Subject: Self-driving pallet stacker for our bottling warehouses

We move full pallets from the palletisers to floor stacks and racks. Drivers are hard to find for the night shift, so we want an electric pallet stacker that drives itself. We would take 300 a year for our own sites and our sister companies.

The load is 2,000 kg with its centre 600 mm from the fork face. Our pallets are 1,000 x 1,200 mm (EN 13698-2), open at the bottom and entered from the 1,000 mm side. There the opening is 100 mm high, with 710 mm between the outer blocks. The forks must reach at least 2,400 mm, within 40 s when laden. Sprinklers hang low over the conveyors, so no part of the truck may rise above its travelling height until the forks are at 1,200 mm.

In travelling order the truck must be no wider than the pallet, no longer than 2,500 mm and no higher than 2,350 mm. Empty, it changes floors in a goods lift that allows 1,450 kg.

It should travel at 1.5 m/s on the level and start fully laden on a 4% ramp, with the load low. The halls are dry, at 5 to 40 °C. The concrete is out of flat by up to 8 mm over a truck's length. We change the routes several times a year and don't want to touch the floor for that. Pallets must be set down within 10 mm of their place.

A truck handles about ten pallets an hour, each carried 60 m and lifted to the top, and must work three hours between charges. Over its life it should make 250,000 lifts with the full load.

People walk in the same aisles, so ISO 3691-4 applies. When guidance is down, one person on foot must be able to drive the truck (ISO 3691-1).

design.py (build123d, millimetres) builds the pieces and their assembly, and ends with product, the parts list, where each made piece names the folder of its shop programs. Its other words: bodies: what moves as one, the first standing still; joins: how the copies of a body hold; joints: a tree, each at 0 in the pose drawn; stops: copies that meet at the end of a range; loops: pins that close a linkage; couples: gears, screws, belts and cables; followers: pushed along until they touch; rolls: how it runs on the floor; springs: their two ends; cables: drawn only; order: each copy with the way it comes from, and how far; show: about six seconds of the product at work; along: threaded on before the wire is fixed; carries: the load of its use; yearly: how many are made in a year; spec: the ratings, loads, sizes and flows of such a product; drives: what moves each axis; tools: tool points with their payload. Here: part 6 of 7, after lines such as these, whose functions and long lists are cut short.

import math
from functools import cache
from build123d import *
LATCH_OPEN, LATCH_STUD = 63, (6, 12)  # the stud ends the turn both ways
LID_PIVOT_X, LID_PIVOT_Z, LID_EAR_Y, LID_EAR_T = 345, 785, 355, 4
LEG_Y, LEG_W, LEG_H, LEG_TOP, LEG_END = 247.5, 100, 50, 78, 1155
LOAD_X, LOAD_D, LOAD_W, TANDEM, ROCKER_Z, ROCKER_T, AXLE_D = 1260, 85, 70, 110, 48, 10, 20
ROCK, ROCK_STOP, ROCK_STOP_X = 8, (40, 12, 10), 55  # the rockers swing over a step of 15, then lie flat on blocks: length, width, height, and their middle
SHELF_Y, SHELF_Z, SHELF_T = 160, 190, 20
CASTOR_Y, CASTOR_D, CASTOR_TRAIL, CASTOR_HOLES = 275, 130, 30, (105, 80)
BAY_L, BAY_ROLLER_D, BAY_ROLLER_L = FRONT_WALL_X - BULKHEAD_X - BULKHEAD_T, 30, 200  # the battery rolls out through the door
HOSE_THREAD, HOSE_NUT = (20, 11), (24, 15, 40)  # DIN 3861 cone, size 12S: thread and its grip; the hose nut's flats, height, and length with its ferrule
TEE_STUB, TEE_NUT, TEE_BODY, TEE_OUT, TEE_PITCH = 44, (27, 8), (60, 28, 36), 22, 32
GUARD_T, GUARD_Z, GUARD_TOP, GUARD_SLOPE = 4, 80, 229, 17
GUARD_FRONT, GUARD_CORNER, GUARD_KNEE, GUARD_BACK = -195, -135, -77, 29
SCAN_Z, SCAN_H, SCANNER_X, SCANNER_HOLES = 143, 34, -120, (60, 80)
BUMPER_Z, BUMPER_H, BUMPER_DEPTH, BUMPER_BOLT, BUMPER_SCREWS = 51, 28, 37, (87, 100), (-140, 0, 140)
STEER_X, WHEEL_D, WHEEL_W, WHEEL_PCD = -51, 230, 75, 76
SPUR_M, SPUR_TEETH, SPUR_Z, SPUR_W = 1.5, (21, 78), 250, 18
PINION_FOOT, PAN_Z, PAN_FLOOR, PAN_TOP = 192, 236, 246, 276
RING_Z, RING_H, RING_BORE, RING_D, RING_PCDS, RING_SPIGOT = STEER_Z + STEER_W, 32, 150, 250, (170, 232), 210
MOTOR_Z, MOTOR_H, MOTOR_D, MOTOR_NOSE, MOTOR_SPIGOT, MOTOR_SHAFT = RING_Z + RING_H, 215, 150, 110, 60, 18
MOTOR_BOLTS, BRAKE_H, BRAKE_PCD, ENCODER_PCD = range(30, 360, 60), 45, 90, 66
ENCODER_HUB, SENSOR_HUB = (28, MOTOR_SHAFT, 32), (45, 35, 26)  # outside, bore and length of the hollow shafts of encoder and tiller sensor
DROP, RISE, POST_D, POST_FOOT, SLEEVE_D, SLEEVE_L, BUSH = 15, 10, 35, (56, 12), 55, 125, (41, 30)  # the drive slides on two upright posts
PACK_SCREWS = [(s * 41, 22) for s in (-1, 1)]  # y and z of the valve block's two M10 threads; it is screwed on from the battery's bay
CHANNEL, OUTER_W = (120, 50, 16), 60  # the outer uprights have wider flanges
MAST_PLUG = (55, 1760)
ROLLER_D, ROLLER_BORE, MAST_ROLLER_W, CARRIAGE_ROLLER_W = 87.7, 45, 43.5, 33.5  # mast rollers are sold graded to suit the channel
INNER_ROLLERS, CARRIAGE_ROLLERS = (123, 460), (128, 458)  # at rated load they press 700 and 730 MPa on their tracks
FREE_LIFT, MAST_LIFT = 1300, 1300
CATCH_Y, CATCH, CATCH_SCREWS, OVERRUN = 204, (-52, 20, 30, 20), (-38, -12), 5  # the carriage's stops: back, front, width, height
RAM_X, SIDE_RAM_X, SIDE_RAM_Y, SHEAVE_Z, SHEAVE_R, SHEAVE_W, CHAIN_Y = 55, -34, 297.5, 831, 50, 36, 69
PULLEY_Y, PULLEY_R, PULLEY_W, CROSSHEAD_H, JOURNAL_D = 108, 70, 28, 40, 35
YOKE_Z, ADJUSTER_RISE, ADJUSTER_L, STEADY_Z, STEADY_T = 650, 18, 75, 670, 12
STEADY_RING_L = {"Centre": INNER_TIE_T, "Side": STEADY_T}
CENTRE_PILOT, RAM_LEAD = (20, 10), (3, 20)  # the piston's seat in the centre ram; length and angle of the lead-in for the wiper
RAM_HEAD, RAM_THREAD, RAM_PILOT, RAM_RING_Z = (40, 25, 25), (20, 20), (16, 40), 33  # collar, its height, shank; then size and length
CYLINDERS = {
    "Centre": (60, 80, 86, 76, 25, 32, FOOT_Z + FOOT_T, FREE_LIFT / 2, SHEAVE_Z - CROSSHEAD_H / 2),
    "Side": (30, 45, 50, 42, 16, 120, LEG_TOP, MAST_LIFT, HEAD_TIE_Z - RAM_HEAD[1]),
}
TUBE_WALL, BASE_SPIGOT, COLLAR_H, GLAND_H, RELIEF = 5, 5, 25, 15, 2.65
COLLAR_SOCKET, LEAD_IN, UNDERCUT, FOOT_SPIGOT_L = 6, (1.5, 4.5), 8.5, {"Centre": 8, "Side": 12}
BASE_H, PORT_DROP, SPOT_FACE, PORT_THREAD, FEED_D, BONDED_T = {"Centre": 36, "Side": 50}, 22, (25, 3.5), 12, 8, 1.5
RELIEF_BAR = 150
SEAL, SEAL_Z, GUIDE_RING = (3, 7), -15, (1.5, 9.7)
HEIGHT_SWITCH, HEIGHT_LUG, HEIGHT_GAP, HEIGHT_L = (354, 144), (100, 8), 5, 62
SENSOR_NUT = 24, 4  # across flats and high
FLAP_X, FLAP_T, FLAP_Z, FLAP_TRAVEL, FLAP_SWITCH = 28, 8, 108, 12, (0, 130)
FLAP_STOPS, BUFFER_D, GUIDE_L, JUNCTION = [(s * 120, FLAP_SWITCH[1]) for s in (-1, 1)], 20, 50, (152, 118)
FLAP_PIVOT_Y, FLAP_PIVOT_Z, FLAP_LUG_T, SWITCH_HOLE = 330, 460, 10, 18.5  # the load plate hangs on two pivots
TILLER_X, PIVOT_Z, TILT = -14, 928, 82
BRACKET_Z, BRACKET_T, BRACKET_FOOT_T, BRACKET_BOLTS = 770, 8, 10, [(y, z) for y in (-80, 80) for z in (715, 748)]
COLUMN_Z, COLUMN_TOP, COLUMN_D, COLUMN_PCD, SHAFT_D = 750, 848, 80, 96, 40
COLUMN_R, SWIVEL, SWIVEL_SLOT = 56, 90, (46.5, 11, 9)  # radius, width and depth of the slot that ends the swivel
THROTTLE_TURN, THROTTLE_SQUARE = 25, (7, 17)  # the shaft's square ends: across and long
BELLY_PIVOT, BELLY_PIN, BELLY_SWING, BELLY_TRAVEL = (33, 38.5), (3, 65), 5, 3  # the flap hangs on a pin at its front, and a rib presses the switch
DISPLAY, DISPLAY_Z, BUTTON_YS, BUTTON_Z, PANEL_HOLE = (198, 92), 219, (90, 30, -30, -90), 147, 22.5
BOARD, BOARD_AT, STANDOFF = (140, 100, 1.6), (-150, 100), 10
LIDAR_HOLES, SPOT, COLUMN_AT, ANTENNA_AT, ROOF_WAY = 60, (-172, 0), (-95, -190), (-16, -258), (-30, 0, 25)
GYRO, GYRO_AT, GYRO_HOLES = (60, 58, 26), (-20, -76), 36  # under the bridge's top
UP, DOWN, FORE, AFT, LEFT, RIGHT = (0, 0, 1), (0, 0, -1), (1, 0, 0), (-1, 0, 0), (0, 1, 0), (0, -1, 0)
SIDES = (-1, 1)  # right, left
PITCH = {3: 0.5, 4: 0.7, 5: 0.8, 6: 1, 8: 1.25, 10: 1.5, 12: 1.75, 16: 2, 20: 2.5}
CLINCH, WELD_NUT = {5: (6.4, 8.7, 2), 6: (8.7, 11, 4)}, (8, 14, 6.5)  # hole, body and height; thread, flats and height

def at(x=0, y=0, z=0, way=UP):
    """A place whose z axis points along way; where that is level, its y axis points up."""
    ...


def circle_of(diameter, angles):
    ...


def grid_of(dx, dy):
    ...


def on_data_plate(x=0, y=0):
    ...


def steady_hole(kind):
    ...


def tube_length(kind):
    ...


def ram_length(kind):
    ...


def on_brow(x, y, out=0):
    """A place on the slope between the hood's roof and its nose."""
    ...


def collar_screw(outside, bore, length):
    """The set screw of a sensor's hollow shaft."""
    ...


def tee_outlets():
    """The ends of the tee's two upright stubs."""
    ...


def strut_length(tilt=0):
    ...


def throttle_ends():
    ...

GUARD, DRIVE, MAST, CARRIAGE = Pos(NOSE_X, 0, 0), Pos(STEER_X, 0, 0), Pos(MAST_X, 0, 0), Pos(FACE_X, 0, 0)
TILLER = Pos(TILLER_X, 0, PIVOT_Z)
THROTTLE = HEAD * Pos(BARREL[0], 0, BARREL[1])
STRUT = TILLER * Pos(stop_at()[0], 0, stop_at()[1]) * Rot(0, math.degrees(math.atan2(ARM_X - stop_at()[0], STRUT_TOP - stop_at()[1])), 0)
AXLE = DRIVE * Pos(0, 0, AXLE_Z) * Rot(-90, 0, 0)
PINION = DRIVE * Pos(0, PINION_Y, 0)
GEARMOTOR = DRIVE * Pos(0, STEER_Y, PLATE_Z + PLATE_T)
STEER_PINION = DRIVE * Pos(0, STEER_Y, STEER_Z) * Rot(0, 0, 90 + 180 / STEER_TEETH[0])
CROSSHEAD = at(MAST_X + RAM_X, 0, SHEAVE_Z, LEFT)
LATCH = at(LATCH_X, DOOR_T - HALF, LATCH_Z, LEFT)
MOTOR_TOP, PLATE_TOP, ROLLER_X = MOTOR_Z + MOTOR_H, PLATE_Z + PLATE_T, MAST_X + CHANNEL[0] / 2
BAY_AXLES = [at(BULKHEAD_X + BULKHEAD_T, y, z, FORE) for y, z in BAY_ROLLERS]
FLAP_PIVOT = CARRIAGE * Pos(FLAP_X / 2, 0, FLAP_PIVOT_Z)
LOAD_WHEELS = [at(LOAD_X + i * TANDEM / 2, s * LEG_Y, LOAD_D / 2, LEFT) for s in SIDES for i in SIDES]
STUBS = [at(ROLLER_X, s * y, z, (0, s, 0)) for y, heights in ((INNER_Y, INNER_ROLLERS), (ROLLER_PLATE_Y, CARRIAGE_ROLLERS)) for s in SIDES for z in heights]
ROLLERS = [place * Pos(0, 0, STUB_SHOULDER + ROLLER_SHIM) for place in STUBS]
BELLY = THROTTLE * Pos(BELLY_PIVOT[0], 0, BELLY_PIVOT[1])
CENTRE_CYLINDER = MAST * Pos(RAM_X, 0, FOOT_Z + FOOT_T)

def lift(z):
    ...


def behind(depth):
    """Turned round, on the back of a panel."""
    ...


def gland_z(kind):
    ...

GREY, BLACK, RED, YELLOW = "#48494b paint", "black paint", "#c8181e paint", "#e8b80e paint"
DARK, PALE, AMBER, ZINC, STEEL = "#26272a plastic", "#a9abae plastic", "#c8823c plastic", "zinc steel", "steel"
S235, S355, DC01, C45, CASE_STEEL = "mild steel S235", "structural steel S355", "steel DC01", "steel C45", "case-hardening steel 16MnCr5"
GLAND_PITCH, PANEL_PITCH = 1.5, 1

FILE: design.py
def made(material, finish, *names, **more):
    return {name: {"folder": name.lower().replace(" ", "_"), "material": material, "finish": finish, **more} for name in names}


def standard(size, *names, **more):
    return {name: {"bought": size, **more} for name in names}


def bought(what, finish, grams, *names, **more):
    return {name: {"bought": what, "finish": finish, "grams": grams, **more} for name in names}


def xyz(place, z=0):
    return [round(v, 3) for v in (place * lift(z)).position]


def thread(male, size, length, *places, pitch=None):
    """Threads that run down each place's z axis."""
    places = [p if isinstance(p, Location) else Pos(*p) for p in places or [(0, 0, 0)]]
    return [{"male": male, "d": size, "pitch": pitch or PITCH[size], "from": xyz(p), "to": xyz(p, -length)} for p in places]


def male(*args, **more):
    return thread(True, *args, **more)


def female(*args, **more):
    return thread(False, *args, **more)


def thrust(kind):
    """What a cylinder gives, in newtons, when the relief valve opens."""
    return round(RELIEF_BAR / 10 * math.pi * (CYLINDERS[kind][1] / 2 - TUBE_WALL) ** 2)


def stud_thread(end):
    return male(RAM_THREAD[0], RAM_THREAD[1] - RELIEF, end, pitch=1.5)


def cylinder_pieces(kind):
    size, bore, engaged = CYLINDERS[kind][3], CYLINDERS[kind][1] - 2 * TUBE_WALL, COLLAR_H - RELIEF - UNDERCUT
    hollow, ends, tube = kind == "Side", [(0, 0, ram_length(kind)), at(way=DOWN)], CYLINDERS[kind][1]
    solid_ends = female(16, 28, ends[0]) + female(16, 24, at(z=CENTRE_PILOT[1], way=DOWN))
    honed = f"honed hydraulic cylinder tube EN 10305-1 E355+SR, {tube} x {TUBE_WALL}, bore {bore} H8, Ra 0.4, cut to {tube_length(kind):g}"
    return {
        **made(S355, GREY, f"{kind} base"),
        **(bought(honed, GREY, 7030, "Side tube", material=S355) if kind == "Side" else made(S355, GREY, "Centre tube")),
        **made(S355, GREY, f"{kind} collar", threads=female(size, engaged, (0, 0, COLLAR_H - RELIEF), pitch=GLAND_PITCH)),
        **made("cast iron", "blackened steel", f"{kind} gland", threads=male(size, engaged, (0, 0, -RELIEF), pitch=GLAND_PITCH)),
        **made(C45, STEEL, f"{kind} piston", threads=stud_thread((0, 0, RAM_THREAD[1])) if hollow else male(16, 18, (0, 0, CENTRE_PILOT[1] + 20))),
        **made("hardened shaft steel", "chrome", f"{kind} ram", threads=female(RAM_THREAD[0], RAM_THREAD[1] + 1, *ends, pitch=1.5) if hollow else solid_ends),
        **bought(f"piston seal {bore} x {bore - 2 * SEAL[0]} x {SEAL[1]}, NBR U-cup with back-up ring", "black rubber", round(bore / 12), f"{kind} seal", material="rubber NBR"),
        **bought(f"split guide ring {bore} x {GUIDE_RING[1]} x {GUIDE_RING[0]}, acetal", DARK, round(bore / 16), f"{kind} guide ring", material="acetal (POM)", flexible=True),
        **bought(f"split flanged guide ring {tube} x {steady_hole(kind)} x {STEADY_RING_L[kind]}, acetal", DARK, round(tube / 5), f"{kind} steady ring", material="acetal (POM)"),
        **bought(f"wiper ring {CYLINDERS[kind][0]} mm, NBR", "black rubber", 6, f"{kind} wiper", material="rubber NBR"),
    }


PANEL_THREAD = male(22, 14, pitch=PANEL_PITCH)

pieces = {
    **made(S355, GREY, "Right side plate", "Left side plate", "Bulkhead", "Front wall", "Battery floor", "Shelf", "Leg", "Leg cheek", "Mast block", "Steering stop", "Carriage stop",
           "Rocker stop", "Carriage stub",
           "Rocker plate", "Drive plate", "Guide sleeve", "Inner upright", "Mast lip", "Mast lug", "Foot tie", "Ram foot", "Middle tie", "Head tie", "Carriage plate",
           "Roller plate", "Roller stub", "Anchor yoke", "Cylinder steady", "Anchor lug", "Fork deck", "Fork skirt", "Steering flange", "Turret", "Tiller cheek", "Knuckle", "Tiller column"),
    **made(S355, GREY, "Right upright", threads=female(20, CHANNEL[2], at(MAST_PLUG[0], 0, MAST_PLUG[1] - LEG_TOP, RIGHT))),
    **made(S355, GREY, "Left upright", threads=female(20, CHANNEL[2], at(CHANNEL[0] - MAST_PLUG[0], 0, MAST_PLUG[1] - LEG_TOP, RIGHT))),
    **made(S355, GREY, "Mast plug", threads=male(20, CHANNEL[2] - 5, (0, 0, -4))),
    **made(S235, GREY, "Skirt", "Cover tab", "Lid lug", "Battery stop", "Top tie", "Low tie", "Shroud lug", "Height lug", "Right shroud", "Left shroud", "Fork duct", "Plate lug", "Tiller bracket",
           "Bracket foot", "Tiller arm", "Nut plate", "Door", "Door stop", "Door hook", "Latch boss", "Guard sill", "Guard wall", "Guard top", "Guard floor", "Guard ear", "Bumper carrier", "Box back",
           "Hood roof", "Hood back", "Hood side", "Bezel rail", "Lidar bridge"),
    **made(DC01, GREY, "Box shell", "Box floor", "Box roof", "Bezel", "Screen tray", "Tray cheek", "Antenna bracket"),
    **made(DC01, RED, "Red cover", "Fascia"),
    **made(DC01, BLACK, "Battery lid"),
    **made(S235, BLACK, "Lid ear", "Load plate", "Plate shoe", "Plate ear"),
    **made(S235, YELLOW, "Door latch"),
    **made(C45, ZINC, "Load axle", "Wheel spacer", "Rocker pin", "Spring seat", "Crosshead", "Pulley spacer", "End washer", "Pivot pin", "Tilt pin"),
    **made(C45, ZINC, "Ram head", threads=stud_thread(at(z=-RAM_THREAD[1], way=DOWN))),
    **made(C45, "chrome", "Guide post"),
    **made(C45, "blackened steel", "Chain sheave", "Crown spacer"),
    **made(C45, STEEL, "Pinion spacer"),
    **made("alloy steel 42CrMo4", STEEL, "Wheel shaft"),
    **made(CASE_STEEL, STEEL, "Motor pinion", "Spur gear", "Steering pinion"),
    **made(C45, STEEL, "Steering gear"),
    **made("cast iron", GREY, "Gear case", "Case cover"),
    **made("spring steel", "blackened steel", "Drive spring", "Plate spring"),
    **made("aluminium 5052-H32", "aluminium", "Heat plate", "Data plate"),
    **made("aluminium 6063-T6", "black anodised aluminium", "Edge rail"),
    **made("acetal (POM)", DARK, "Cable pulley"),
    **made("ABS", DARK, "Cowl", "Console cap"),
    **made("PA6-GF30", DARK, "Front shell", "Rear shell"),
    **made("ABS", PALE, "Butterfly", "Pivot cap"),
    **made("ABS", "#c8181e plastic", "Belly button"),
    **made("FR4", "green", "IO board"),
    **cylinder_pieces("Side"),
    **cylinder_pieces("Centre"),
    # ---- running gear
    **bought("load wheel 85 x 70, polyurethane on a steel core", STEEL, 800, "Load wheel hub"),
    **bought("load wheel 85 x 70, polyurethane on a steel core", AMBER, 200, "Load wheel tyre"),
    **bought("drive wheel 230 x 75, polyurethane on an iron hub", "blackened steel", 4800, "Drive wheel hub"),
    **bought("drive wheel 230 x 75, polyurethane on an iron hub", AMBER, 1200, "Drive wheel tyre"),
    **bought("swivel castor 130 x 55, 500 kg", ZINC, 1700, "Castor plate"),
    **bought("swivel castor 130 x 55, 500 kg", ZINC, 1900, "Castor fork"),
    **bought("swivel castor 130 x 55, 500 kg", AMBER, 1800, "Castor wheel"),
    **standard("BEARING 6204", "Load bearing inner", "Load bearing outer"),
    **bought("tapered roller bearing 30204, 20 x 47 x 15.25", STEEL, 80, "Pinion bearing inner"),
    **bought("tapered roller bearing 30204, 20 x 47 x 15.25", STEEL, 45, "Pinion bearing outer"),
    **bought("tapered roller bearing 30205, 25 x 52 x 16.25", STEEL, 100, "Cover bearing inner"),
    **bought("tapered roller bearing 30205, 25 x 52 x 16.25", STEEL, 50, "Cover bearing outer"),
    **bought("ball bearing 6207, 35 x 72 x 17", STEEL, 145, "Wheel bearing inner", "Wheel bearing outer"),
    **bought("ball bearing 6008-2RS, 40 x 68 x 15", STEEL, 95, "Column bearing inner", "Column bearing outer"),
    **bought("double-row sheave bearing 35 x 62 x 36", STEEL, 210, "Sheave bearing inner", "Sheave bearing outer"),
    **bought("mast roller bearing 45 x 87.7 x 43, with side guide, 68 kN", STEEL, 365, "Roller inner"),
    **bought("mast roller bearing 45 x 87.7 x 43, with side guide, 68 kN", STEEL, 1040, "Roller"),
    **bought("mast roller bearing 45 x 87.7 x 33, with side guide, 68 kN", STEEL, 280, "Carriage roller inner"),
    **bought("mast roller bearing 45 x 87.7 x 33, with side guide, 68 kN", STEEL, 800, "Carriage roller"),
    **bought("pack of shim rings DIN 988 45 x 55, chosen from 0 to 3", STEEL, 9, "Roller shim", material="spring steel"),
    **bought("four-point slewing ring bearing 150 x 250 x 34, sealed", STEEL, 3400, "Slewing ring inner"),
    **bought("four-point slewing ring bearing 150 x 250 x 34, sealed", STEEL, 4100, "Slewing ring outer",
             threads=female(8, 20, *[(x, y, RING_H + 2) for x, y in circle_of(RING_PCDS[1], range(0, 360, 60))])),
    **bought("oil-filled bronze bush 35 x 41 x 30", "bronze", 75, "Guide bush", material="sintered bronze"),
    **bought("bronze bush 16 x 20 x 8", "bronze", 8, "Knuckle bush", material="phosphor bronze"),
    # ---- drive
    **bought("spiral bevel pinion, 8 teeth, module 3, lapped with its wheel", STEEL, 280, "Bevel pinion", threads=male(17, 6.5, (0, 0, SPUR_Z + SPUR_W + 6.5), pitch=1)),
    **bought("spiral bevel wheel, 46 teeth, module 3, lapped with its pinion", STEEL, 1450, "Crown wheel"),
    # the pinion's shim sets its mounting distance; the wheel shaft's two set the crown wheel's backlash and the end play
    **bought("shim ring DIN 988 20 x 28, chosen from 0.1 to 1", STEEL, 1, "Pinion shim", material="spring steel"),
    **bought("shim ring DIN 988 56 x 72, chosen from 0.1 to 1", STEEL, 6, "Wheel shim", material="spring steel"),
    **bought("shim ring DIN 988 42 x 52, chosen from 0.1 to 1", STEEL, 3, "Cover shim", material="spring steel"),
    **bought("self-locking slotted nut M17 x 1", STEEL, 13, "Pinion nut", threads=female(17, 5, (0, 0, 5), pitch=1)),
    **standard("ISO2338 10x24", "Flange dowel"),
    **bought("shaft seal 45 x 62 x 8, NBR", "black rubber", 22, "Wheel seal", material="rubber NBR"),
    **bought("shaft seal 25 x 40 x 7, NBR", "black rubber", 9, "Motor seal", material="rubber NBR"),
    **standard("ORING 141x3", "Cover seal"),
    **bought("circlip DIN 471 16", "blackened steel", 1, "Motor clip", material="spring steel", flexible=True),
    **bought("circlip DIN 471 25", "blackened steel", 2, "Wheel clip", "Steering clip", "Ram clip", material="spring steel", flexible=True),
    **bought("circlip DIN 472 47", "blackened steel", 7, "Bore clip", material="spring steel", flexible=True),
    **bought("parallel key DIN 6885 A 8 x 7 x 40", STEEL, 17, "Crown key", "Steering key"),
    **bought("parallel key DIN 6885 A 6 x 6 x 12", STEEL, 3, "Brake key"),
    **bought("parallel key DIN 6885 A 6 x 6 x 16", STEEL, 4, "Gear key"),
    **bought("parallel key DIN 6885 A 5 x 5 x 14", STEEL, 3, "Motor key"),
    **bought("sealing plug M10 x 10, with coated thread", ZINC, 5, "Oil plug", threads=male(10, 10)),
    **bought("breather plug M10 x 10, flush, with sintered filter, pre-coated with sealing thread lock", ZINC, 5, "Breather plug", threads=male(10, 10)),
    **bought("induction traction motor 24 V 1.5 kW 2500 rpm", "aluminium", 14500, "Traction stator",
             threads=female(5, 12, *[(x, y, MOTOR_TOP) for x, y in circle_of(BRAKE_PCD, (0, 120, 240))])),
    **bought("induction traction motor 24 V 1.5 kW 2500 rpm", STEEL, 6500, "Traction rotor"),
    **bought("spring-applied brake 20 N m, 24 V 25 W", ZINC, 2100, "Brake magnet", threads=female(4, 10, *[(x, y, BRAKE_H) for x, y in circle_of(ENCODER_PCD, (90, 270))])),
    **bought("spring-applied brake 20 N m, 24 V 25 W", STEEL, 200, "Brake disc"),
    **bought("incremental encoder 1024 lines, 24 V", DARK, 70, "Encoder case"),
    **bought("incremental encoder 1024 lines, 24 V", "aluminium", 30, "Encoder hub", threads=female(4, 5, collar_screw(*ENCODER_HUB))),
    **bought("steering motor 24 V 0.3 kW with planetary gearbox 40 to 1 and encoder", BLACK, 4600, "Steering motor"),
    **bought("steering motor 24 V 0.3 kW with planetary gearbox 40 to 1 and encoder", STEEL, 520, "Steering output"),
    **bought("inductive sensor M12, 24 V", "chrome", 40, "Home switch", threads=male(12, 90, (0, 0, 90), pitch=1)),
    **standard("ISO4017 M16x300", "Spring bolt"),
    # ---- motor bay and battery
    **bought("traction controller 24 V 250 A", DARK, 1600, "Traction controller"),
    **bought("steering controller 24 V 50 A", DARK, 700, "Steering controller"),
    **bought("pump controller 24 V 300 A, with low-side valve output", DARK, 1300, "Pump controller"),
    **bought("twin main contactor 24 V 400 A: two in series, each with its own coil and mirror contact", DARK, 1300, "Contactor"),
    **bought("fuse and terminal box with fuses 355 A, 50 A and 15 A", DARK, 260, "Fuse"),
    **bought(f"hydraulic power pack: pump motor 24 V 3 kW, 8.5 litre tank, relief valve set to {RELIEF_BAR} bar, check valve, normally closed lowering valve",
             BLACK, 25000, "Power pack", threads=[t for y, z in PACK_SCREWS for t in female(10, 18, at(0, y, z, FORE))]),
    **bought("fan 80 x 80 x 25, 24 V 3 W", DARK, 90, "Fan"),
    **bought("finger guard 80 x 80", DARK, 7, "Fan guard", material="PA6"),
    **bought("horn 24 V 20 W", BLACK, 180, "Horn", threads=male(8, 10)),
    **bought("lithium iron phosphate traction battery 24 V 180 Ah, 360 A and 600 A for 30 s, in its steel tray, with protection board and thermistor", BLACK, 150000, "Battery"),
    **bought("battery roller 30 x 200 on a ball-bearing axle, tapped M6", ZINC, 190, "Bay axle", threads=female(6, 22, (0, 0, BAY_L), at(way=DOWN))),
    **bought("battery roller 30 x 200 on a ball-bearing axle, tapped M6", ZINC, 380, "Bay roller"),
    **bought("battery plug 350 A, 600 A for 2 min, keyed", "red plastic", 250, "Battery plug"),
    **bought("charging plug 120 A, keyed", "red plastic", 90, "Charge plug"),
    **bought("charging contact pad 24 V 100 A", DARK, 450, "Charge block"),
    **bought("charging contact pad 24 V 100 A", "copper", 85, "Charge contact"),
    # ---- hydraulics and chains
    **bought("hydraulic bulkhead tee 12S, M20 x 1.5, with both outlets on one side", ZINC, 560, "Hose tee",
             threads=male(HOSE_THREAD[0], TEE_STUB, pitch=1.5) + male(HOSE_THREAD[0], HOSE_THREAD[1] + 3, *tee_outlets(), pitch=1.5)),
    **bought("bulkhead lock nut M20 x 1.5", ZINC, 20, "Tee nut", threads=female(HOSE_THREAD[0], TEE_NUT[1], (0, 0, TEE_NUT[1]), pitch=1.5)),
    **bought("hose end 12S with swivel nut M20 x 1.5 and O-ring cone, crimped on its hose", ZINC, 75, "Hose end", threads=female(*HOSE_THREAD, pitch=1.5)),
    **bought("half of a pipe clamp DIN 3015, 12 mm", DARK, 10, "Pipe clamp", material="PA6"),
    **bought("banjo fitting M16 x 1.5 with sealing edge and hose-burst valve", ZINC, 90, "Port banjo", threads=male(16, PORT_THREAD, pitch=1.5)),
    **bought("bonded seal M16, 16.7 x 24 x 1.5, steel with NBR lip", ZINC, 2, "Ram seal"),
    **bought("banjo fitting M16 x 1.5 with sealing edge", ZINC, 80, "Ram banjo", threads=male(16, PORT_THREAD, pitch=1.5)),
    **bought("bleed plug DIN 910 M16 x 1.5", ZINC, 35, "Ram screw", threads=male(16, PORT_THREAD, pitch=1.5)),
    **standard("ORING 12x2", "Ram O-ring"),
    **bought("leaf chain anchor M16 x 48 for LH1044", "blackened steel", 240, "Chain anchor", threads=male(16, 48)),
    **bought("leaf chain anchor M16 x 75 for LH1044", "blackened steel", 280, "Chain adjuster", threads=male(16, ADJUSTER_L)),
    **bought("draw-wire encoder 3 m, CAN, 24 V", "aluminium", 550, "Height encoder"),
    **bought("draw-wire anchor post M6", ZINC, 30, "Wire post", threads=male(6, 10)),
    # ---- forks
    **bought("photoelectric sensor M18, 24 V", DARK, 30, "Photo-eye", threads=male(18, 45, (0, 0, 45), pitch=1)),
    **bought("inductive sensor M18, 24 V", "chrome", 70, "Load switch", threads=male(18, 62, (0, 0, 62), pitch=1)),
    **bought("safety inductive sensor M18, range 8, two monitored outputs, 24 V", "chrome", 80, "Height switch", threads=male(18, HEIGHT_L, (0, 0, HEIGHT_L), pitch=1)),
    **bought("sensor junction box, 4 x M12", DARK, 90, "Junction box"),
    **bought("spring cable reel with slip ring, 8 ways, 24 V, 2 m of travel", DARK, 1400, "Cable reel"),
    **bought("strain relief saddle for 8 mm cable", DARK, 10, "Cable saddle", material="PA6"),
    **bought("shoulder screw 10 x 10, thread M8 x 10", "blackened steel", 20, "Plate pivot", threads=male(8, FLAP_LUG_T, (0, 0, -10))),
    **bought("shoulder screw 10 x 50, thread M8 x 8", "blackened steel", 43, "Plate guide", threads=male(8, FLAP_T, (0, 0, -GUIDE_L))),
    **bought("polyamide stop buffer 20 x 16, M6", DARK, 9, "Plate stop", threads=male(6, 10)),
    # ---- tiller
    **bought("tab washer MB8, DIN 5406", STEEL, 12, "Tab washer"),
    **bought("slotted lock nut KM8, M40 x 1.5", STEEL, 85, "Turret nut", threads=female(40, 9, (0, 0, 9), pitch=1.5)),
    **bought("hollow-shaft angle sensor, two channels, 24 V", DARK, 160, "Angle sensor", threads=female(5, 12, (-66, 0, BRACKET_Z - COLUMN_Z + 30))),
    **bought("hollow-shaft angle sensor, two channels, 24 V", "aluminium", 42, "Angle sensor hub", threads=female(4, 5, collar_screw(*SENSOR_HUB))),
    **bought("flat inductive sensor, range 4, 24 V", "yellow plastic", 12, "Tilt switch"),
    **bought("gas spring 8/18, 600 N, stroke 40", "chrome", 65, "Gas spring rod"),
    **bought("gas spring 8/18, 600 N, stroke 40", BLACK, 110, "Gas spring tube"),
    **bought("Hall throttle switch with belly switch and centring spring, 24 V", DARK, 120, "Throttle case"),
    **bought("Hall throttle switch with belly switch and centring spring, 24 V", STEEL, 55, "Throttle shaft", threads=female(4, 12, *throttle_ends())),
    **bought("Hall throttle switch with belly switch and centring spring, 24 V", STEEL, 15, "Belly plunger"),
    **bought("grooved pin 3 x 65, stainless", STEEL, 4, "Belly pin", material="stainless steel 304"),
    **bought("self-adhesive membrane keypad for horn, lift and lower, 24 V", PALE, 35, "Keypad"),
    # spring pins are 0.5 oversize until they are driven in; drawn as they sit, without their slit
    **bought("spring pin ISO 8752 10 x 24", "blackened steel", 9, "Swivel pin", material="spring steel"),
    **bought("spring pin ISO 8752 8 x 55", "blackened steel", 13, "Strut pin", material="spring steel"),
    # ---- covers and safety edges
    **bought("push-in blanking cap 52", "black plastic", 5, "Console plug", material="PP"),
    **bought("push-in document clip", DARK, 12, "Paper clip", material="PA6"),
    **bought("cable grommet 25", "black rubber", 3, "Skirt grommet", "Roof grommet", material="rubber EPDM"),
    **bought("cable grommet 22", "black rubber", 2, "Conduit grommet", material="rubber EPDM"),
    **bought("cable grommet 20, long", "black rubber", 3, "Lead grommet", material="rubber EPDM"),
    **bought("cable grommet 30, long", "black rubber", 5, "Hose grommet", material="rubber EPDM"),
    **bought("cable grommet 45, long", "black rubber", 8, "Mast grommet", material="rubber EPDM"),
    **bought("cable grommet 60, long", "black rubber", 11, "Power grommet", material="rubber EPDM"),
    **bought("cable grommet 14", "black rubber", 1, "Guard grommet", material="rubber EPDM"),
    **bought("washer ISO 7093 M8", ZINC, 6, "Cowl washer"),
    **bought("shoulder screw 8 x 8, thread M6 x 9", "blackened steel", 10, "Lid pivot", threads=male(6, 9, (0, 0, -8))),
    # the springs press 450 N on each pivot: 2.8 N m of friction in all holds the lid wherever it is more than 45 degrees open
    **bought("friction washer 8.2 x 16 x 1", DARK, 1, "Lid washer", material="phenolic laminate"),
    **bought("disc springs DIN 2093 B 16, three in series, 3.15 high when free", "blackened steel", 2, "Lid spring", material="spring steel"),
    **bought("weld stud 6 x 12", GREY, 3, "Latch stud", material=S235),
    **bought("shoulder screw 8 x 6, thread M6 x 6", "blackened steel", 9, "Latch pivot", threads=male(6, 6, (0, 0, -6))),
    **standard("DIN137 M8", "Latch washer"),
    **bought("safety contact edge 26 x 17, with end cap", "#3a3b3d plastic", 190, "Side edge", material="rubber EPDM"),
    **bought("safety contact edge 26 x 17, with end cap", "#e8d40e plastic", 25, "Side edge cap", material="rubber EPDM"),
    **bought("safety bumper edge 28 x 37, with end cap", "#3a3b3d plastic", 600, "Bumper edge",
             threads=female(5, 10, *[at(GUARD_FRONT + GUARD_T, y, BUMPER_Z + BUMPER_H / 2, FORE) for y in BUMPER_SCREWS])),
    **bought("safety bumper edge 28 x 37, with end cap", "#e8d40e plastic", 70, "Bumper cap"),
    **bought("safety laser scanner 275 degrees, 24 V 6 W", "#1d3550 plastic", 520, "Scanner", threads=female(5, 10, *[at(x, y, 0, DOWN) for x, y in grid_of(*SCANNER_HOLES)])),
    **bought("safety laser scanner 275 degrees, 24 V 6 W", "black plastic", 150, "Scanner window"),
    # ---- control box and hood
    **bought("guidance computer 24 V 25 W", "aluminium", 2200, "Guidance computer"),
    **bought("programmable safety relay 24 V, two channels, with speed monitor, field selection and outputs for contactors, brake and lowering valve", "yellow plastic", 300, "Safety relay"),
    **bought("isolated converter 24 V to 24 V 150 W", "aluminium", 400, "Converter"),
    **bought("radio client 24 V 6 W", "aluminium", 380, "Radio"),
    **bought("spacer sleeve 5.3 x 10 x 10", ZINC, 4, "Duct spacer", material=S235),
    **bought("spacer bolt M3 x 10", "brass", 2, "Board spacer", threads=male(3, 4) + female(3, 7, (0, 0, STANDOFF))),
    **bought("display with keys, CAN, 24 V 3 W", "#6d7074 plastic", 380, "Display", threads=male(4, 12, *[(s * (DISPLAY[0] / 2 - 7), 0, 0) for s in SIDES])),
    **bought("display with keys, CAN, 24 V 3 W", "#aab08a plastic", 15, "Display glass"),
    **bought("lit push button 22 mm, amber, 24 V", "#e07818 plastic", 35, "Amber button", threads=PANEL_THREAD),
    **bought("lit push button 22 mm, red, 24 V", "#a81424 plastic", 35, "Red button", threads=PANEL_THREAD),
    **bought("lit push button 22 mm, white, 24 V", "#dcdce4 plastic", 35, "White button", threads=PANEL_THREAD),
    **bought("lit push button 22 mm, green, 24 V", "#149a62 plastic", 35, "Green button", threads=PANEL_THREAD),
    **bought("LED side lamp, amber, 24 V 2 W", "#e07818 plastic", 55, "Side lamp", threads=PANEL_THREAD),
    **bought("emergency stop button 22 mm, two break contacts", "chrome", 50, "Stop body", threads=PANEL_THREAD),
    **bought("emergency stop button 22 mm, two break contacts", "#c82a38 plastic", 12, "Stop mushroom"),
    **bought("key switch 22 mm, off, manual and automatic, 24 V 10 A", "chrome", 60, "Key switch", threads=PANEL_THREAD),
    **bought("key switch 22 mm, off, manual and automatic, 24 V 10 A", "chrome", 20, "Keys"),
    **bought("key switch 22 mm, off and on, two contacts, with its key", "chrome", 70, "Deck key switch", threads=PANEL_THREAD),
    **bought("panel nut M22 x 1", DARK, 2, "Panel nut", threads=female(22, 6, (0, 0, 6), pitch=PANEL_PITCH)),
    **bought("warning screen 14 inch bar type, 24 V 10 W", DARK, 800, "Monitor", threads=female(4, 10, *[(s * 182, 0, 0) for s in SIDES])),
    **bought("warning screen 14 inch bar type, 24 V 10 W", "#27406e plastic", 80, "Monitor glass"),
    **bought("navigation lidar 360 degrees, 24 V 10 W", "#35699f plastic", 300, "Lidar foot",
             threads=female(5, 12, *[at(x, y, 0, DOWN) for x, y in grid_of(LIDAR_HOLES, LIDAR_HOLES)])),
    **bought("navigation lidar 360 degrees, 24 V 10 W", "#6d7074 plastic", 380, "Lidar body"),
    **bought("navigation lidar 360 degrees, 24 V 10 W", "#b4101c plastic", 90, "Lidar window"),
    **bought("navigation lidar 360 degrees, 24 V 10 W", "#6d7074 plastic", 30, "Lidar cap"),
    **bought("rate gyro, CAN, 24 V 1 W", "aluminium", 150, "Gyro", threads=female(5, 10, *[(s * GYRO_HOLES / 2, 0, 0) for s in SIDES])),
    **bought("LED warning spotlight 24 V 10 W", BLACK, 480, "Spotlight", threads=female(6, 12, Location((0, 0, 0), on_brow(*SPOT).orientation) * behind(0))),
    **bought("LED warning spotlight 24 V 10 W", "chrome", 30, "Spotlight lens"),
    **bought("LED signal column 24 V 3 W", DARK, 50, "Signal foot", threads=PANEL_THREAD),
    **bought("LED signal column 24 V 3 W", "#d4d4d6 plastic", 50, "Signal lens"),
    **bought("LED signal column 24 V 3 W", DARK, 12, "Signal cap"),
    **bought("radio antenna 2.4 and 5 GHz, M12", DARK, 25, "Antenna", threads=male(12, 12, pitch=1)),
    **bought("lock nut M12 x 1", ZINC, 3, "Antenna nut", "Home switch nut", threads=female(12, 4, (0, 0, 4), pitch=1)),
    **bought("lock nut M18 x 1", ZINC, 7, "Sensor nut", "Height nut", threads=female(18, SENSOR_NUT[1], (0, 0, SENSOR_NUT[1]), pitch=1)),
    # ---- screws and nuts; those of drive, wheels, mast and butterflies are set with threadlocker, and the gear case's pan and its open threads with sealant
    **standard("ISO4762 M3x6", "Board screw"),
    **standard("ISO4762 M4x12", "Encoder screw"),
    **standard("ISO4762 M4x35", "Fan screw"),
    **standard("ISO4762 M5x12", "Junction screw", "Lidar screw"),
    **standard("ISO4762 M5x16", "Angle sensor screw"),
    **standard("ISO4762 M5x55", "Brake screw"),
    **standard("ISO4762 M6x12", "Controller screw", "Spotlight screw"),
    **standard("ISO4762 M6x16", "Height encoder screw", "Reel screw"),
    **standard("ISO4762 M6x20", "Case cover screw"),
    **standard("ISO4762 M6x25", "Gearmotor screw"),
    **standard("ISO4762 M6x30", "Charge screw"),
    **standard("ISO4762 M6x40", "Pipe clamp screw"),
    **standard("ISO4762 M8x12", "Hood screw"),
    **standard("ISO4762 M8x16", "Heat plate screw", "End screw"),
    **standard("ISO4762 M8x20", "Flange screw", "Column screw"),
    **standard("ISO4762 M8x35", "Ring screw"),
    **standard("ISO4762 M8x60", "Battery stop screw"),
    **standard("ISO4762 M8x80", "Motor screw"),
    **standard("ISO4762 M10x20", "Bracket screw"),
    **standard("ISO4762 M10x25", "Wheel screw"),
    **standard("ISO4762 M10x30", "Castor screw"),
    **standard("ISO4762 M10x40", "Carriage stop screw"),
    **standard("ISO4762 M16x45", "Mast screw"),
    **standard("ISO4762 M16x65", "Crosshead screw"),
    **standard("ISO7380 M4x10", "Monitor screw", finish=ZINC),
    **standard("ISO7380 M4x12", "Butterfly screw", finish=ZINC),
    **standard("ISO7380 M5x8", "Antenna screw", "Harness screw", "Turret screw", finish=ZINC),
    **standard("ISO7380 M5x10", "Rail screw", "Box screw", finish=ZINC),
    **standard("ISO7380 M5x12", "Head screw", "Module screw", "Bumper screw", "Scanner screw", "Gyro screw", finish=ZINC),
    **standard("ISO7380 M5x20", "Duct screw", finish=ZINC),
    **standard("ISO7380 M6x10", "Bezel screw", finish=ZINC),
    **standard("ISO7380 M6x12", "Red cover screw", "Box bolt", "Bridge screw", finish=ZINC),
    **standard("ISO7380 M8x12", "Shroud screw", finish=ZINC),
    **standard("ISO7380 M8x16", "Cowl screw", "Carrier screw", "Guard screw", finish=ZINC),
    **standard("ISO10642 M3x16", "Tilt switch screw"),
    **standard("ISO10642 M5x20", "Saddle screw"),
    **standard("ISO10642 M6x16", "Pivot cap screw"),
    **standard("ISO10642 M6x30", "Bay screw"),
    **standard("ISO10642 M10x25", "Centre base screw", "Pack screw"),
    **standard("ISO10642 M10x50", "Side base screw"),
    **standard("ISO4026 M4x5", "Hub screw"),
    **standard("ISO4026 M8x16", "Rocker set screw"),
    **standard("TAPPING 4.2x13", "Shell screw"),
    **standard("TAPPING 4.2x16", "Cap screw", "Throttle screw"),
    **standard("RIVET 3x7", "Data plate rivet"),
    **standard("ISO4032 M4", "Display nut"),
    **standard("ISO4035 M16", "Adjuster nut"),
    **standard("CLINCH M5", "Module nut", "Box nut", "Roof nut"),
    **standard("CLINCH M6", "Shroud nut", "Bridge nut"),
    **bought("weld nut DIN 929 M8", STEEL, 5, "Guard nut", "Carrier nut", material=S235, threads=female(8, WELD_NUT[2], (0, 0, WELD_NUT[2]))),
    **standard("ISO7040 M16", "Stud nut", "Anchor nut"),
    # ---- in the forks' heels
    **made(S355, GREY, "Heel bar"),
}


def copies(text):
    """'Leg 1-2, Skirt, Shelf 2' names Leg-1, Leg-2, Skirt-1 and Shelf-2."""
    names = []
    for item in text.split(","):
        name, _, numbers = item.strip().rpartition(" ")
        if not numbers[0].isdigit():
            name, numbers = item.strip(), "1"
        first, _, last = numbers.partition("-")
        names += [name if name[0] == "@" else f"{name}-{k}" for k in range(int(first), int(last or first) + 1)]
    return names


def joined(kind, *lines):
    """Each line is 'these > those'; these are shared out evenly among those."""
    found = []
    for line in lines:
        these, those = map(copies, line.split(">"))
        found += [[a, those[k * len(those) // len(these)], kind] for k, a in enumerate(these)]
    return found


NAMES = ("right", "left")
bodies = {
    "chassis": [],
    "drive plate": copies("Drive plate, Slewing ring outer, Ring screw 1-6, Steering motor, Gearmotor screw 1-4, Home switch, Home switch nut 1-2, Steering stop 1-2,"
                          "Guide sleeve 1-2, Guide bush 1-4"),
    "drive unit": copies("Gear case, Case cover, Cover seal, Bore clip 1-2, Case cover screw 1-4, Oil plug, Breather plug, Wheel seal, Wheel bearing outer, Cover bearing outer, Pinion bearing outer 1-2,"
                         "Wheel shim, Cover shim, Steering flange, Flange screw 1-4, Flange dowel 1-2, Steering gear, Slewing ring inner, Traction stator, Motor seal, Motor screw 1-6, Brake magnet,"
                         "Brake screw 1-3, Encoder case, Encoder screw 1-2"),
    "drive wheel": copies("Wheel shaft, Wheel bearing inner, Cover bearing inner, Wheel clip, Crown spacer, Crown wheel, Crown key, Drive wheel hub, Drive wheel tyre, Wheel screw 1-5"),
    "bevel pinion": copies("Bevel pinion, Pinion bearing inner 1-2, Pinion shim, Pinion spacer, Spur gear, Gear key 1, Pinion nut"),
    "traction rotor": copies("Traction rotor, Motor pinion, Motor key, Motor clip, Brake disc, Brake key, Encoder hub, Hub screw 1"),
    "steering pinion": copies("Steering output, Steering pinion, Steering key, Steering clip"),
    **{f"{side} castor": copies(f"Castor fork {k}") for k, side in enumerate(NAMES, 1)},
    **{f"{side} castor wheel": copies(f"Castor wheel {k}") for k, side in enumerate(NAMES, 1)},
    **{f"{side} rocker": copies(f"Rocker plate {2 * k - 1}-{2 * k}, Load axle {2 * k - 1}-{2 * k}, Load bearing inner {4 * k - 3}-{4 * k}, Wheel spacer {4 * k - 3}-{4 * k}")
       for k, side in enumerate(NAMES, 1)},
    **{f"load wheel {k}": copies(f"Load wheel hub {k}, Load wheel tyre {k}, Load bearing outer {2 * k - 1}-{2 * k}") for k in range(1, 5)},
    **{f"bay roller {k}": copies(f"Bay roller {k}") for k in range(1, 5)},
    "inner mast": copies("Inner upright 1-2, Foot tie, Ram foot, Middle tie, Head tie, Roller stub 1-4, Roller shim 1-4, Roller inner 1-4, Side piston 1-2, Side seal 1-2, Side ram 1-2, Ram banjo, Ram screw,"
                         "Centre base, Centre tube, Centre collar, Centre gland, Centre wiper, Centre base screw, Port banjo 3,"
                         "Anchor yoke, Chain adjuster 1-2, Adjuster nut 1-2, Anchor nut 1-2, Side guide ring 1-2, Ram head 1-2, Ram O-ring 1-4, Ram clip 1-2, Ram seal,"
                         "Carriage stop 1-2, Carriage stop screw 1-4, Cable saddle, Saddle screw 1-2, Pipe clamp 1-4, Pipe clamp screw 1-4, Centre steady ring"),
    "centre ram": copies("Centre piston, Centre seal, Centre guide ring, Centre ram, Crosshead, Crosshead screw, Sheave bearing inner 1-2, Pulley spacer, End washer 1-2, End screw 1-2"),
    **{f"{side} sheave": copies(f"Chain sheave {k}, Sheave bearing outer {k}") for k, side in enumerate(NAMES, 1)},
    "cable pulley": copies("Cable pulley"),
    "carriage": copies("Carriage plate, Roller plate 1-2, Anchor lug 1-2, Fork deck 1-2, Fork skirt 1-2, Heel bar 1-4, Fork duct 1-2, Duct screw 1-4, Duct spacer 1-4, Photo-eye 1-2, Plate spring 1-2, Plate stop 1-2, Plate lug 1-2, Plate pivot 1-2,"
                       "Load switch, Sensor nut 1-4, Junction box, Junction screw 1-2, Wire post, Carriage stub 1-4, Roller shim 5-8, Carriage roller inner 1-4, Chain anchor 1-2, Anchor nut 3-4, Lead grommet 5-6"),
    **{f"roller {k}": [name] for k, name in enumerate(copies("Roller 1-4, Carriage roller 1-4"), 1)},
    "load plate": copies("Load plate, Plate shoe, Plate ear 1-2, Plate guide 1-2"),
    "turret": copies("Turret, Column bearing inner 1-2, Swivel pin, Tab washer, Turret nut, Angle sensor hub, Hub screw 2, Tiller cheek 1-2, Pivot cap 1-2, Pivot cap screw 1-2, Pivot pin, Tilt pin,"
                     "Tilt switch 1-2, Tilt switch screw 1-4, Turret screw 1-2"),
    "tiller": copies("Knuckle 1-2, Knuckle bush 1-2, Tiller arm, Nut plate 1-2, Strut pin, Front shell, Rear shell, Head screw 1-3, Shell screw 1-6, Throttle case,"
                     "Throttle screw 1-2, Keypad, Belly pin"),
    "belly button": copies("Belly button"),
    "belly switch": copies("Belly plunger"),
    "gas spring rod": copies("Gas spring rod"),
    "gas spring tube": copies("Gas spring tube"),
    "throttle": copies("Throttle shaft, Butterfly 1-2, Butterfly screw 1-2"),
    "lid": copies("Battery lid, Lid ear 1-2"),
    "latch": copies("Door latch"),
}

joins = [
    *joined("weld",  # MAG fillet welds; TIG on sheet under 3 mm
            "Battery floor > Bulkhead", "Front wall > Battery floor", "Leg 1-2 > Bulkhead", "Leg 1-2 > Front wall", "Leg cheek 1-4 > Leg 1-2", "Rocker stop 1-8 > Leg cheek 1-4",
            "Leg 1-2 > Right side plate, Left side plate", "Mast block 1-2 > Leg 1-2", "Mast block 1-2 > Front wall", "Guard nut 1-4 > Skirt",
            "Right side plate, Left side plate > Bulkhead", "Right side plate, Left side plate > Front wall", "Shelf 1-2 > Bulkhead",
            "Right side plate, Left side plate > Skirt", "Shelf 1-2 > Skirt", "Cover tab 1-4 > Skirt", "Lid lug 1-2 > Front wall", "Door stop 1-2 > Bulkhead, Front wall",
            "Mast block 1-2 > Right side plate, Left side plate", "Mast block 3-4 > Right side plate, Left side plate",
            "Right upright, Left upright > Top tie", "Right upright, Left upright > Low tie", "Mast lip 1-2 > Right upright, Left upright",
            "Mast lug 1-2 > Right upright, Left upright", "Mast lug 3-4 > Right upright, Left upright", "Shroud lug 1-4 > Right upright, Left upright", "Height lug > Left upright",
            "Inner upright 1-2 > Foot tie", "Inner upright 1-2 > Middle tie", "Inner upright 1-2 > Head tie", "Ram foot > Foot tie",
            "Roller stub 1-4 > Inner upright 1-2", "Carriage stub 1-4 > Roller plate 1-2", "Cylinder steady 1-2 > Right upright, Left upright",
            "Side base 1-2 > Side tube 1-2", "Side collar 1-2 > Side tube 1-2", "Centre base, Centre collar, Anchor yoke > Centre tube",
            "Roller plate 1-2, Anchor lug 1-2 > Carriage plate", "Fork skirt 1-2 > Fork deck 1-2", "Roller plate 1-2 > Fork deck 1-2",
            "Heel bar 1-4 > Fork skirt 1-2",  # a fillet along the top and round the taper; the lower seam is sealed, and ground flush
            "Fork deck 1-2, Fork skirt 1-2, Heel bar 1-4 > Carriage plate",  # the heels are bevelled and welded right through; the toes are ground, and crack-tested
            "Guide sleeve 1-2, Steering stop 1-2 > Drive plate", "Plate lug 1-2 > Carriage plate", "Plate ear 1-2, Plate shoe > Load plate",
            "Bracket foot > Tiller bracket", "Tiller cheek 1-2 > Turret", "Knuckle 1-2, Nut plate 1-2 > Tiller arm", "Carrier nut 1-2 > Bumper carrier",
            "Lid ear 1-2 > Battery lid", "Door hook 1-2, Latch boss, Latch stud > Door", "Guard top, Guard sill > Guard wall", "Guard floor > Guard sill", "Guard ear 1-2 > Guard floor", "Guard ear 1-2 > Guard top",
            "Box floor, Box roof > Box shell", "Hood back, Hood side 1-2 > Hood roof", "Bezel rail 1-2 > Hood side 1-2", "Tray cheek 1-2 > Screen tray", "Tray cheek 1-2 > Bezel"),
    *joined("press",
            "Load axle 1-4 > Rocker plate 1, Rocker plate 3", "Load axle 1-4 > Rocker plate 2, Rocker plate 4", "Load bearing outer 1-8 > Load wheel hub 1-4",
            "Wheel seal > Gear case", "Wheel bearing inner, Crown wheel > Wheel shaft", "Pinion bearing inner 1-2, Spur gear > Bevel pinion", "Motor pinion > Traction rotor",
            "Cover bearing outer > Case cover", "Side steady ring 1-2 > Cylinder steady 1-2", "Centre steady ring > Middle tie", "Carriage roller inner 1-4 > Carriage stub 1-4",
            "Motor seal > Traction stator", "Guide bush 1-2 > Guide sleeve 1-2", "Guide bush 3-4 > Guide sleeve 1-2", "Flange dowel 1-2 > Gear case", "Roller inner 1-4 > Roller stub 1-4",
            "Side wiper 1-2 > Side gland 1-2", "Centre wiper > Centre gland", "Sheave bearing outer 1-2 > Chain sheave 1-2", "Swivel pin > Turret",
            "Knuckle bush 1-2 > Knuckle 1-2", "Strut pin > Tiller arm", "Belly pin > Front shell",
            "Shroud nut 1-4 > Right shroud, Left shroud", "Module nut 1-8, Box nut 1-4 > Box back", "Bridge nut 1-4, Roof nut, Roof grommet > Hood roof",
            "Skirt grommet > Skirt", "Guard grommet > Guard floor", "Power grommet 1-2, Hose grommet 1, Lead grommet 1 > Bulkhead", "Mast grommet, Lead grommet 2 > Front wall",
            "Lead grommet 3-4 > Shelf 1-2", "Lead grommet 5-6 > Fork skirt 1-2", "Hose grommet 2 > Box back", "Conduit grommet 1-2 > Box roof, Hood back",
            "Load bearing inner 1-8 > Load axle 1-4", "Wheel bearing outer, Pinion bearing outer 1-2 > Gear case",
            "Cover bearing inner > Wheel shaft", "Column bearing outer 1-2 > Tiller column", "Column bearing inner 1-2 > Turret",
            "Battery plug, Charge plug > Battery"),
    *joined("snap", "Console plug 1-2, Paper clip > Cowl"),
    *joined("glue", "Monitor glass > Monitor", "Keypad > Front shell", "Side edge 1-2 > Edge rail 1-2"),  # an edge's foot slides into its rail; a bead of glue keeps it there
]


def hinge(name, on, place, axis, span=None, moves=None, **more):
    return {"name": name, "type": "hinge", "on": on, "moves": moves or name, "at": xyz(place), "axis": list(axis), **({"range": list(span)} if span else {}), **more}


def slide(name, on, place, axis, span, moves=None, **more):
    return {**hinge(name, on, place, axis, span, moves, **more), "type": "slide"}


STRUT_WAY = [round(b - a, 4) for a, b in zip(xyz(STRUT), xyz(STRUT, 1))]
LID_OPEN = 82
FLAP_SWING = round(math.degrees(math.asin(FLAP_TRAVEL / (FLAP_PIVOT_Z - FLAP_STOPS[0][1] + BUFFER_D / 2))), 2)

joints = [
    slide("suspension", "chassis", DRIVE * lift(PLATE_TOP - SLEEVE_L / 2), UP, (-DROP, RISE), "drive plate"),
    hinge("steering", "drive plate", DRIVE * lift(RING_Z), UP, (-90, 90), "drive unit"),
    hinge("traction", "drive unit", AXLE, LEFT, moves="drive wheel"),
    hinge("bevel pinion", "drive unit", PINION * lift(PINION_FOOT), UP),
    hinge("traction rotor", "drive unit", DRIVE * lift(MOTOR_Z), UP),
    hinge("steering pinion", "drive plate", GEARMOTOR, UP),
    *[hinge(f"{side} castor", "chassis", Pos(STEER_X, s * CASTOR_Y, SHELF_Z - 30), UP) for s, side in zip(SIDES, NAMES)],
    *[hinge(f"{side} castor wheel", f"{side} castor", Pos(STEER_X + CASTOR_TRAIL, s * CASTOR_Y, CASTOR_D / 2), LEFT) for s, side in zip(SIDES, NAMES)],
    *[hinge(f"{side} rocker", "chassis", Pos(LOAD_X, s * LEG_Y, ROCKER_Z), LEFT, (-ROCK, ROCK)) for s, side in zip(SIDES, NAMES)],
    *[hinge(f"load wheel {k + 1}", f"{NAMES[k // 2]} rocker", place, LEFT) for k, place in enumerate(LOAD_WHEELS)],
    *[hinge(f"bay roller {k}", "chassis", place * lift(BAY_L / 2), FORE) for k, place in enumerate(BAY_AXLES, 1)],
    slide("mast lift", "chassis", Pos(ROLLER_X, 0, INNER_ROLLERS[1]), UP, (0, MAST_LIFT), "inner mast"),
    slide("free lift", "inner mast", Pos(ROLLER_X, 0, CARRIAGE_ROLLERS[1]), UP, (0, FREE_LIFT + OVERRUN), "carriage"),
    slide("centre ram", "inner mast", CENTRE_CYLINDER * lift(gland_z("Centre")), UP, (0, FREE_LIFT / 2)),
    *[hinge(f"{side} sheave", "centre ram", CROSSHEAD * lift(s * CHAIN_Y), LEFT) for s, side in zip(SIDES, NAMES)],
    hinge("cable pulley", "centre ram", CROSSHEAD * lift(PULLEY_Y), LEFT),
    *[hinge(f"roller {k + 1}", "inner mast" if k < 4 else "carriage", place * lift((MAST_ROLLER_W if k < 4 else CARRIAGE_ROLLER_W) / 2), LEFT) for k, place in enumerate(ROLLERS)],
    hinge("load plate", "carriage", FLAP_PIVOT, LEFT, (0, FLAP_SWING)),
    hinge("tiller swivel", "chassis", Pos(TILLER_X, 0, COLUMN_TOP), UP, (-SWIVEL, SWIVEL), "turret", holds_by="hand"),
    # the gas spring raises the tiller when it is let go, and the throttle unit's own springs return butterflies and belly button
    hinge("tiller tilt", "turret", TILLER, RIGHT, (0, TILT), "tiller", holds_by="hand"),
    hinge("gas spring eye", "turret", STRUT, RIGHT, moves="gas spring rod"),
    slide("gas spring", "gas spring rod", STRUT, STRUT_WAY, (round(strut_length(TILT) - strut_length(), 1), 0), "gas spring tube"),
    hinge("throttle", "tiller", THROTTLE, LEFT, (-THROTTLE_TURN, THROTTLE_TURN), holds_by="hand"),
    hinge("belly button", "tiller", BELLY, RIGHT, (0, BELLY_SWING), holds_by="hand"),
    slide("belly switch", "tiller", THROTTLE * lift(20), DOWN, (0, BELLY_TRAVEL)),
    hinge("lid", "chassis", Pos(LID_PIVOT_X, 0, LID_PIVOT_Z), LEFT, (0, LID_OPEN), holds_by=copies("Lid washer 1, Lid ear 1")),
    hinge("latch", "chassis", LATCH, LEFT, (0, LATCH_OPEN), holds_by=copies("Latch washer 1, Door latch")),
]


def stop(joint, value, between):
    return {"joint": joint, "at": value, "between": copies(between)}


stops = [
    stop("suspension", -DROP, "Drive plate, Stud nut 3"), stop("suspension", RISE, "Drive plate, Stud nut 7"),
    stop("mast lift", 0, "Side piston, Side base"), stop("mast lift", MAST_LIFT, "Side piston, Side gland"),
    stop("centre ram", 0, "Centre piston, Centre base"), stop("centre ram", FREE_LIFT / 2, "Centre piston, Centre gland"),
    stop("free lift", FREE_LIFT + OVERRUN, "Roller plate, Carriage stop"),
    *[stop("latch", turn, "Door latch, Latch stud") for turn in (0, LATCH_OPEN)],
    *[stop(f"{side} rocker", s * ROCK, f"Rocker plate {2 * k + 1}, Rocker stop {4 * k + 1 + (s < 0)}") for k, side in enumerate(NAMES) for s in SIDES],
    stop("load plate", 0, "Plate guide, Carriage plate"), stop("load plate", FLAP_SWING, "Load plate, Plate stop"),
    *[stop("tiller swivel", s * SWIVEL, "Swivel pin, Tiller column") for s in SIDES],
    stop("tiller tilt", 0, "Knuckle, Tilt pin"), stop("tiller tilt", TILT, "Knuckle, Tilt pin"),
    stop("belly button", 0, "Belly button, Front shell"), stop("belly button", BELLY_SWING, "Belly button, Rear shell"),
    stop("belly switch", 0, "Belly plunger, Throttle case"), stop("belly switch", BELLY_TRAVEL, "Belly plunger, Throttle case"),
    stop("throttle", -THROTTLE_TURN, "Throttle shaft, Throttle case"), stop("throttle", THROTTLE_TURN, "Throttle shaft, Throttle case"),
]


# ---------------------------------------------------------------- order of assembly
def put(text, way=None, travel=100):
    return {"put": copies(text), **({"from": list(way), "travel": travel} if way else {})}


def moved(text, *path):
    return {"put": copies(text), "path": [list(move) for move in path]}


def pair(name, travel=100, count=1, first=1, outward=1):
    """The copies of the right side from the right, then those of the left side from the left."""
    return [put(f"{name} {first + k * count}-{first + (k + 1) * count - 1}", (0, s * outward, 0), travel) for k, s in enumerate(SIDES)]


def group(name, *steps):
    return {"group": name, "steps": list(steps)}


def way_of(place, sign=1):
    return [round(sign * (b - a), 4) for a, b in zip(xyz(place), xyz(place, 1))]


def load_wheel(k):
    bearing = lambda n: f"Load bearing inner {n}, Load bearing outer {n}"
    return group(f"load wheel_{k}", put(f"Load wheel hub {k}, Load wheel tyre {k}"), put(bearing(2 * k - 1), RIGHT), put(bearing(2 * k), LEFT), put(f"Load axle {k}", LEFT),
                 put(f"Wheel spacer {2 * k - 1}", RIGHT), put(f"Wheel spacer {2 * k}", LEFT))


def rocker(k):
    return group(f"{NAMES[k - 1]} rocker", put(f"Rocker plate {2 * k - 1}"), *[step for n in (2 * k - 1, 2 * k) for step in (load_wheel(n), put(f"@load wheel_{n}", LEFT))],
                 put(f"Rocker plate {2 * k}", LEFT))


def cylinder(kind, k, name):
    """The centre tube is honed between the welding of collar and yoke and that of the base; the side tubes come honed."""
    part, yoke, steady, ring, head = lambda what: f"{kind} {what} {k}", [], [], [], []
    if kind == "Centre":
        adjusters = [step for n in (1, 2) for step in (group(f"adjuster_{n}", put(f"Chain adjuster {n}"), put(f"Adjuster nut {n}", DOWN)), put(f"@adjuster_{n}", UP))]
        yoke, steady, head = [put("Anchor yoke", UP, 200)], [put(part("steady ring"), DOWN, 600)], [*adjusters, put("Anchor nut 1-2", DOWN)]
    else:
        ring, head = [put(f"Ram O-ring {k}", UP)], [group(f"{name} head", put(f"Ram head {k}"), put(f"Ram O-ring {k + 2}", DOWN)), put(f"@{name} head", UP)]
    return group(name, put(part("tube")), *yoke, put(part("collar"), UP), put(part("base"), DOWN), *steady,
                 group(f"{name} ram", put(part("piston")), put(part("seal"), UP), put(part("guide ring"), DOWN), *ring, put(part("ram"), UP)), put(f"@{name} ram", UP),
                 group(f"{name} gland", put(part("gland")), put(part("wiper"), UP)), put(f"@{name} gland", UP), *head)


def rollers(stub, roller, first):
    return [*pair(stub, count=2), *pair("Roller shim", count=2, first=first), *[put(f"{roller} inner {k}, {roller} {k}", way_of(STUBS[k - 1])) for k in range(1, 5)]]


order = [
    # the chassis is welded and coated first
    put("Bulkhead"), put("Battery floor", FORE), put("Front wall", FORE), put("Leg 1-2", DOWN),
    put("Leg cheek 1, Leg cheek 3", RIGHT), put("Leg cheek 2, Leg cheek 4", LEFT), put("Rocker stop 1-8", UP), put("Shelf 1-2", AFT),
    put("Right side plate", RIGHT), put("Left side plate", LEFT), group("skirt", put("Skirt"), put("Guard nut 1-4", FORE)), put("@skirt", AFT),
    put("Cover tab 1-2", UP), put("Cover tab 3-4", AFT), put("Lid lug 1-2", UP), put("Mast block 1-4", FORE),
    put("Door stop 1-2", RIGHT), put("Data plate", way_of(on_data_plate())), put("Data plate rivet 1-4", way_of(on_data_plate())),
    *[put(f"Bay axle {k}, Bay roller {k}", UP, 750) for k in range(1, 5)], put("Bay screw 1-4", AFT), put("Bay screw 5-8", FORE),
    # running gear
    rocker(1), rocker(2), put("@right rocker, @left rocker", DOWN), *pair("Rocker pin"), put("Rocker set screw 1-2", UP),
    *[put(f"Castor plate {k}, Castor fork {k}, Castor wheel {k}", DOWN) for k in (1, 2)],
    *[moved(f"Castor screw {k}", (0, 0, -32), (0, y / 2, 0), (0, 0, -150)) for k, (_, y) in enumerate(2 * grid_of(*CASTOR_HOLES), 1)],
    put("Spring bolt 1-4", DOWN, 340), put("Guide post 1-2", UP, 320), put("Stud nut 1-2", UP, 320), put("Stud nut 3-4", UP, 220), put("Stud nut 5-6", UP, 220),
    put("Power grommet 1-2, Hose grommet 1, Lead grommet 1", AFT, 30), put("Mast grommet, Lead grommet 2", FORE), put("Lead grommet 3-4", UP),
    put("Fan", AFT), put("Fan guard", AFT), put("Fan screw 1-4", AFT), put("Horn", AFT), put("Cable reel", FORE), put("Reel screw 1-2", FORE),
    put("Hose tee", FORE), put("Tee nut", AFT, 40), put("Hose end 1", AFT, 40), put("Hose end 2-3", UP, 40),
    put("Charge block, Charge contact 1-2", RIGHT), put("Charge screw 1-4", RIGHT),
    # drive
    group("drive",
          put("Gear case"), put("Flange dowel 1-2", UP), put("Wheel shim", LEFT), put("Wheel bearing inner, Wheel bearing outer", LEFT), put("Wheel seal", RIGHT), put("Wheel shaft", RIGHT), put("Crown spacer", LEFT),
          moved("Crown key", (12, 0, 0), (0, 80, 0)),
          group("pinion", put("Bevel pinion"), put("Pinion shim", UP), put("Pinion bearing inner 1, Pinion bearing outer 1", UP), put("Pinion spacer", UP)),
          put("@pinion", UP, 130), put("Bore clip 1", UP), put("Bore clip 2", UP), put("Pinion bearing inner 2, Pinion bearing outer 2", UP),
          moved("Gear key 1", (0, 12, 0), (0, 0, 60)), put("Spur gear", UP), put("Pinion nut", UP),
          put("Crown wheel", LEFT), put("Cover bearing inner", LEFT), put("Wheel clip", LEFT),
          group("cover", put("Case cover"), put("Cover seal", RIGHT), put("Cover shim", RIGHT), put("Cover bearing outer", RIGHT), put("Oil plug 1", LEFT)), put("@cover", LEFT), put("Case cover screw 1-4", LEFT),
          put("Drive wheel hub, Drive wheel tyre", RIGHT), put("Wheel screw 1-5", RIGHT),
          put("Steering flange", UP), put("Flange screw 1-4", UP), put("Breather plug", UP), put("Steering gear", UP), put("Slewing ring inner, Slewing ring outer", UP),
          group("motor", put("Traction stator, Traction rotor"), put("Motor seal", DOWN), put("Motor key", RIGHT), put("Motor pinion", DOWN), put("Motor clip", DOWN), put("Brake key", RIGHT),
                put("Brake magnet, Brake disc", UP), put("Brake screw 1-3", UP), put("Encoder case, Encoder hub", UP), put("Encoder screw 1-2", UP), put("Hub screw 1", FORE)),
          group("plate", put("Drive plate"), put("Guide sleeve 1-2", DOWN), put("Steering stop 1-2", DOWN), put("Guide bush 1-2", DOWN), put("Guide bush 3-4", UP),
                put("Home switch", UP), put("Home switch nut 1", UP), put("Home switch nut 2", DOWN)),
          put("@plate", UP), put("Ring screw 1-6", UP), put("@motor", UP), put("Motor screw 1-6", UP, 320),
          group("gearmotor", put("Steering motor, Steering output"), put("Steering key", way_of(STEER_PINION * at(way=FORE)))),
          put("@gearmotor", UP), put("Gearmotor screw 1-4", UP), put("Steering pinion", DOWN), put("Steering clip", DOWN)),
    put("@drive", UP, 800), put("Stud nut 7-8", UP, 450), put("Drive spring 1-4", UP, 450), put("Spring seat 1-4", UP, 450), put("Stud nut 9-12", UP, 450),
    # motor bay
    group("panel", put("Heat plate"), put("Traction controller, Steering controller, Pump controller, Contactor, Fuse", AFT), put("Controller screw 1-10", AFT)),
    put("Power pack", UP, 600), moved("Pack screw 1-2", (60, 0, 0), (0, 0, 520)), put("@panel", UP, 320), put("Heat plate screw 1-6", AFT),
    # mast
    put("Height encoder", LEFT), put("Height encoder screw 1-2", LEFT),
    group("outer mast", put("Low tie"), put("Right upright, Left upright", FORE), put("Cylinder steady 1-2", AFT), put("Top tie", AFT), *pair("Mast lip"), *pair("Mast lug"), *pair("Mast lug", first=3),
          put("Side steady ring 1-2", UP, 20),  # split: each springs over the bead as its cylinder comes through, and is then pressed home
          put("Height lug", LEFT), put("Shroud lug 1-4", AFT), group("right shroud", put("Right shroud"), put("Shroud nut 1-2", FORE)), group("left shroud", put("Left shroud"), put("Shroud nut 3-4", FORE)),
          put("@right shroud", RIGHT), put("@left shroud", LEFT), *pair("Shroud screw", count=2), put("Harness screw", AFT)),
    put("@outer mast", FORE), put("Mast screw 1-2", FORE), put("Mast screw 3-4", UP),
    put("Height switch", FORE), put("Height nut 1", FORE), moved("Height nut 2", (-20, 0, 0), (0, 100, 0)),
    cylinder("Side", 1, "right cylinder"), cylinder("Side", 2, "left cylinder"), put("@right cylinder, @left cylinder", UP, 1750), put("Side base screw 1-2", DOWN),
    *[moved(f"Port banjo {k}", (-8.5, -s * 14.72, 0), (0, -s * 50, 0), (0, 0, 100), (300, 0, 0)) for k, s in enumerate(SIDES, 1)],
    group("inner mast", put("Foot tie"), put("Ram foot", FORE), put("Inner upright 1-2", FORE), put("Middle tie", AFT), put("Head tie", AFT), *rollers("Roller stub", "Roller", 1),
          put("Cable saddle", AFT), put("Saddle screw 1-2", AFT),
          cylinder("Centre", 1, "centre cylinder"), moved("@centre cylinder", (0, 0, 580), (200, 0, 0)), put("Centre base screw", DOWN), put("Port banjo 3", RIGHT)),
    put("@inner mast", UP, 1800), put("Ram clip 1-2", UP), put("Ram seal", UP), put("Ram banjo, Ram screw", UP), *pair("Mast plug"),
    put("Pipe clamp 1-2", FORE), put("Pipe clamp 3-4", FORE), put("Pipe clamp screw 1-4", FORE),  # the bent pipe is laid in from the front, between the halves
    *[group(f"{side} fork skirt", put(f"Fork skirt {k}"), put(f"Heel bar {2 * k - 1}-{2 * k}", UP)) for k, side in enumerate(NAMES, 1)],
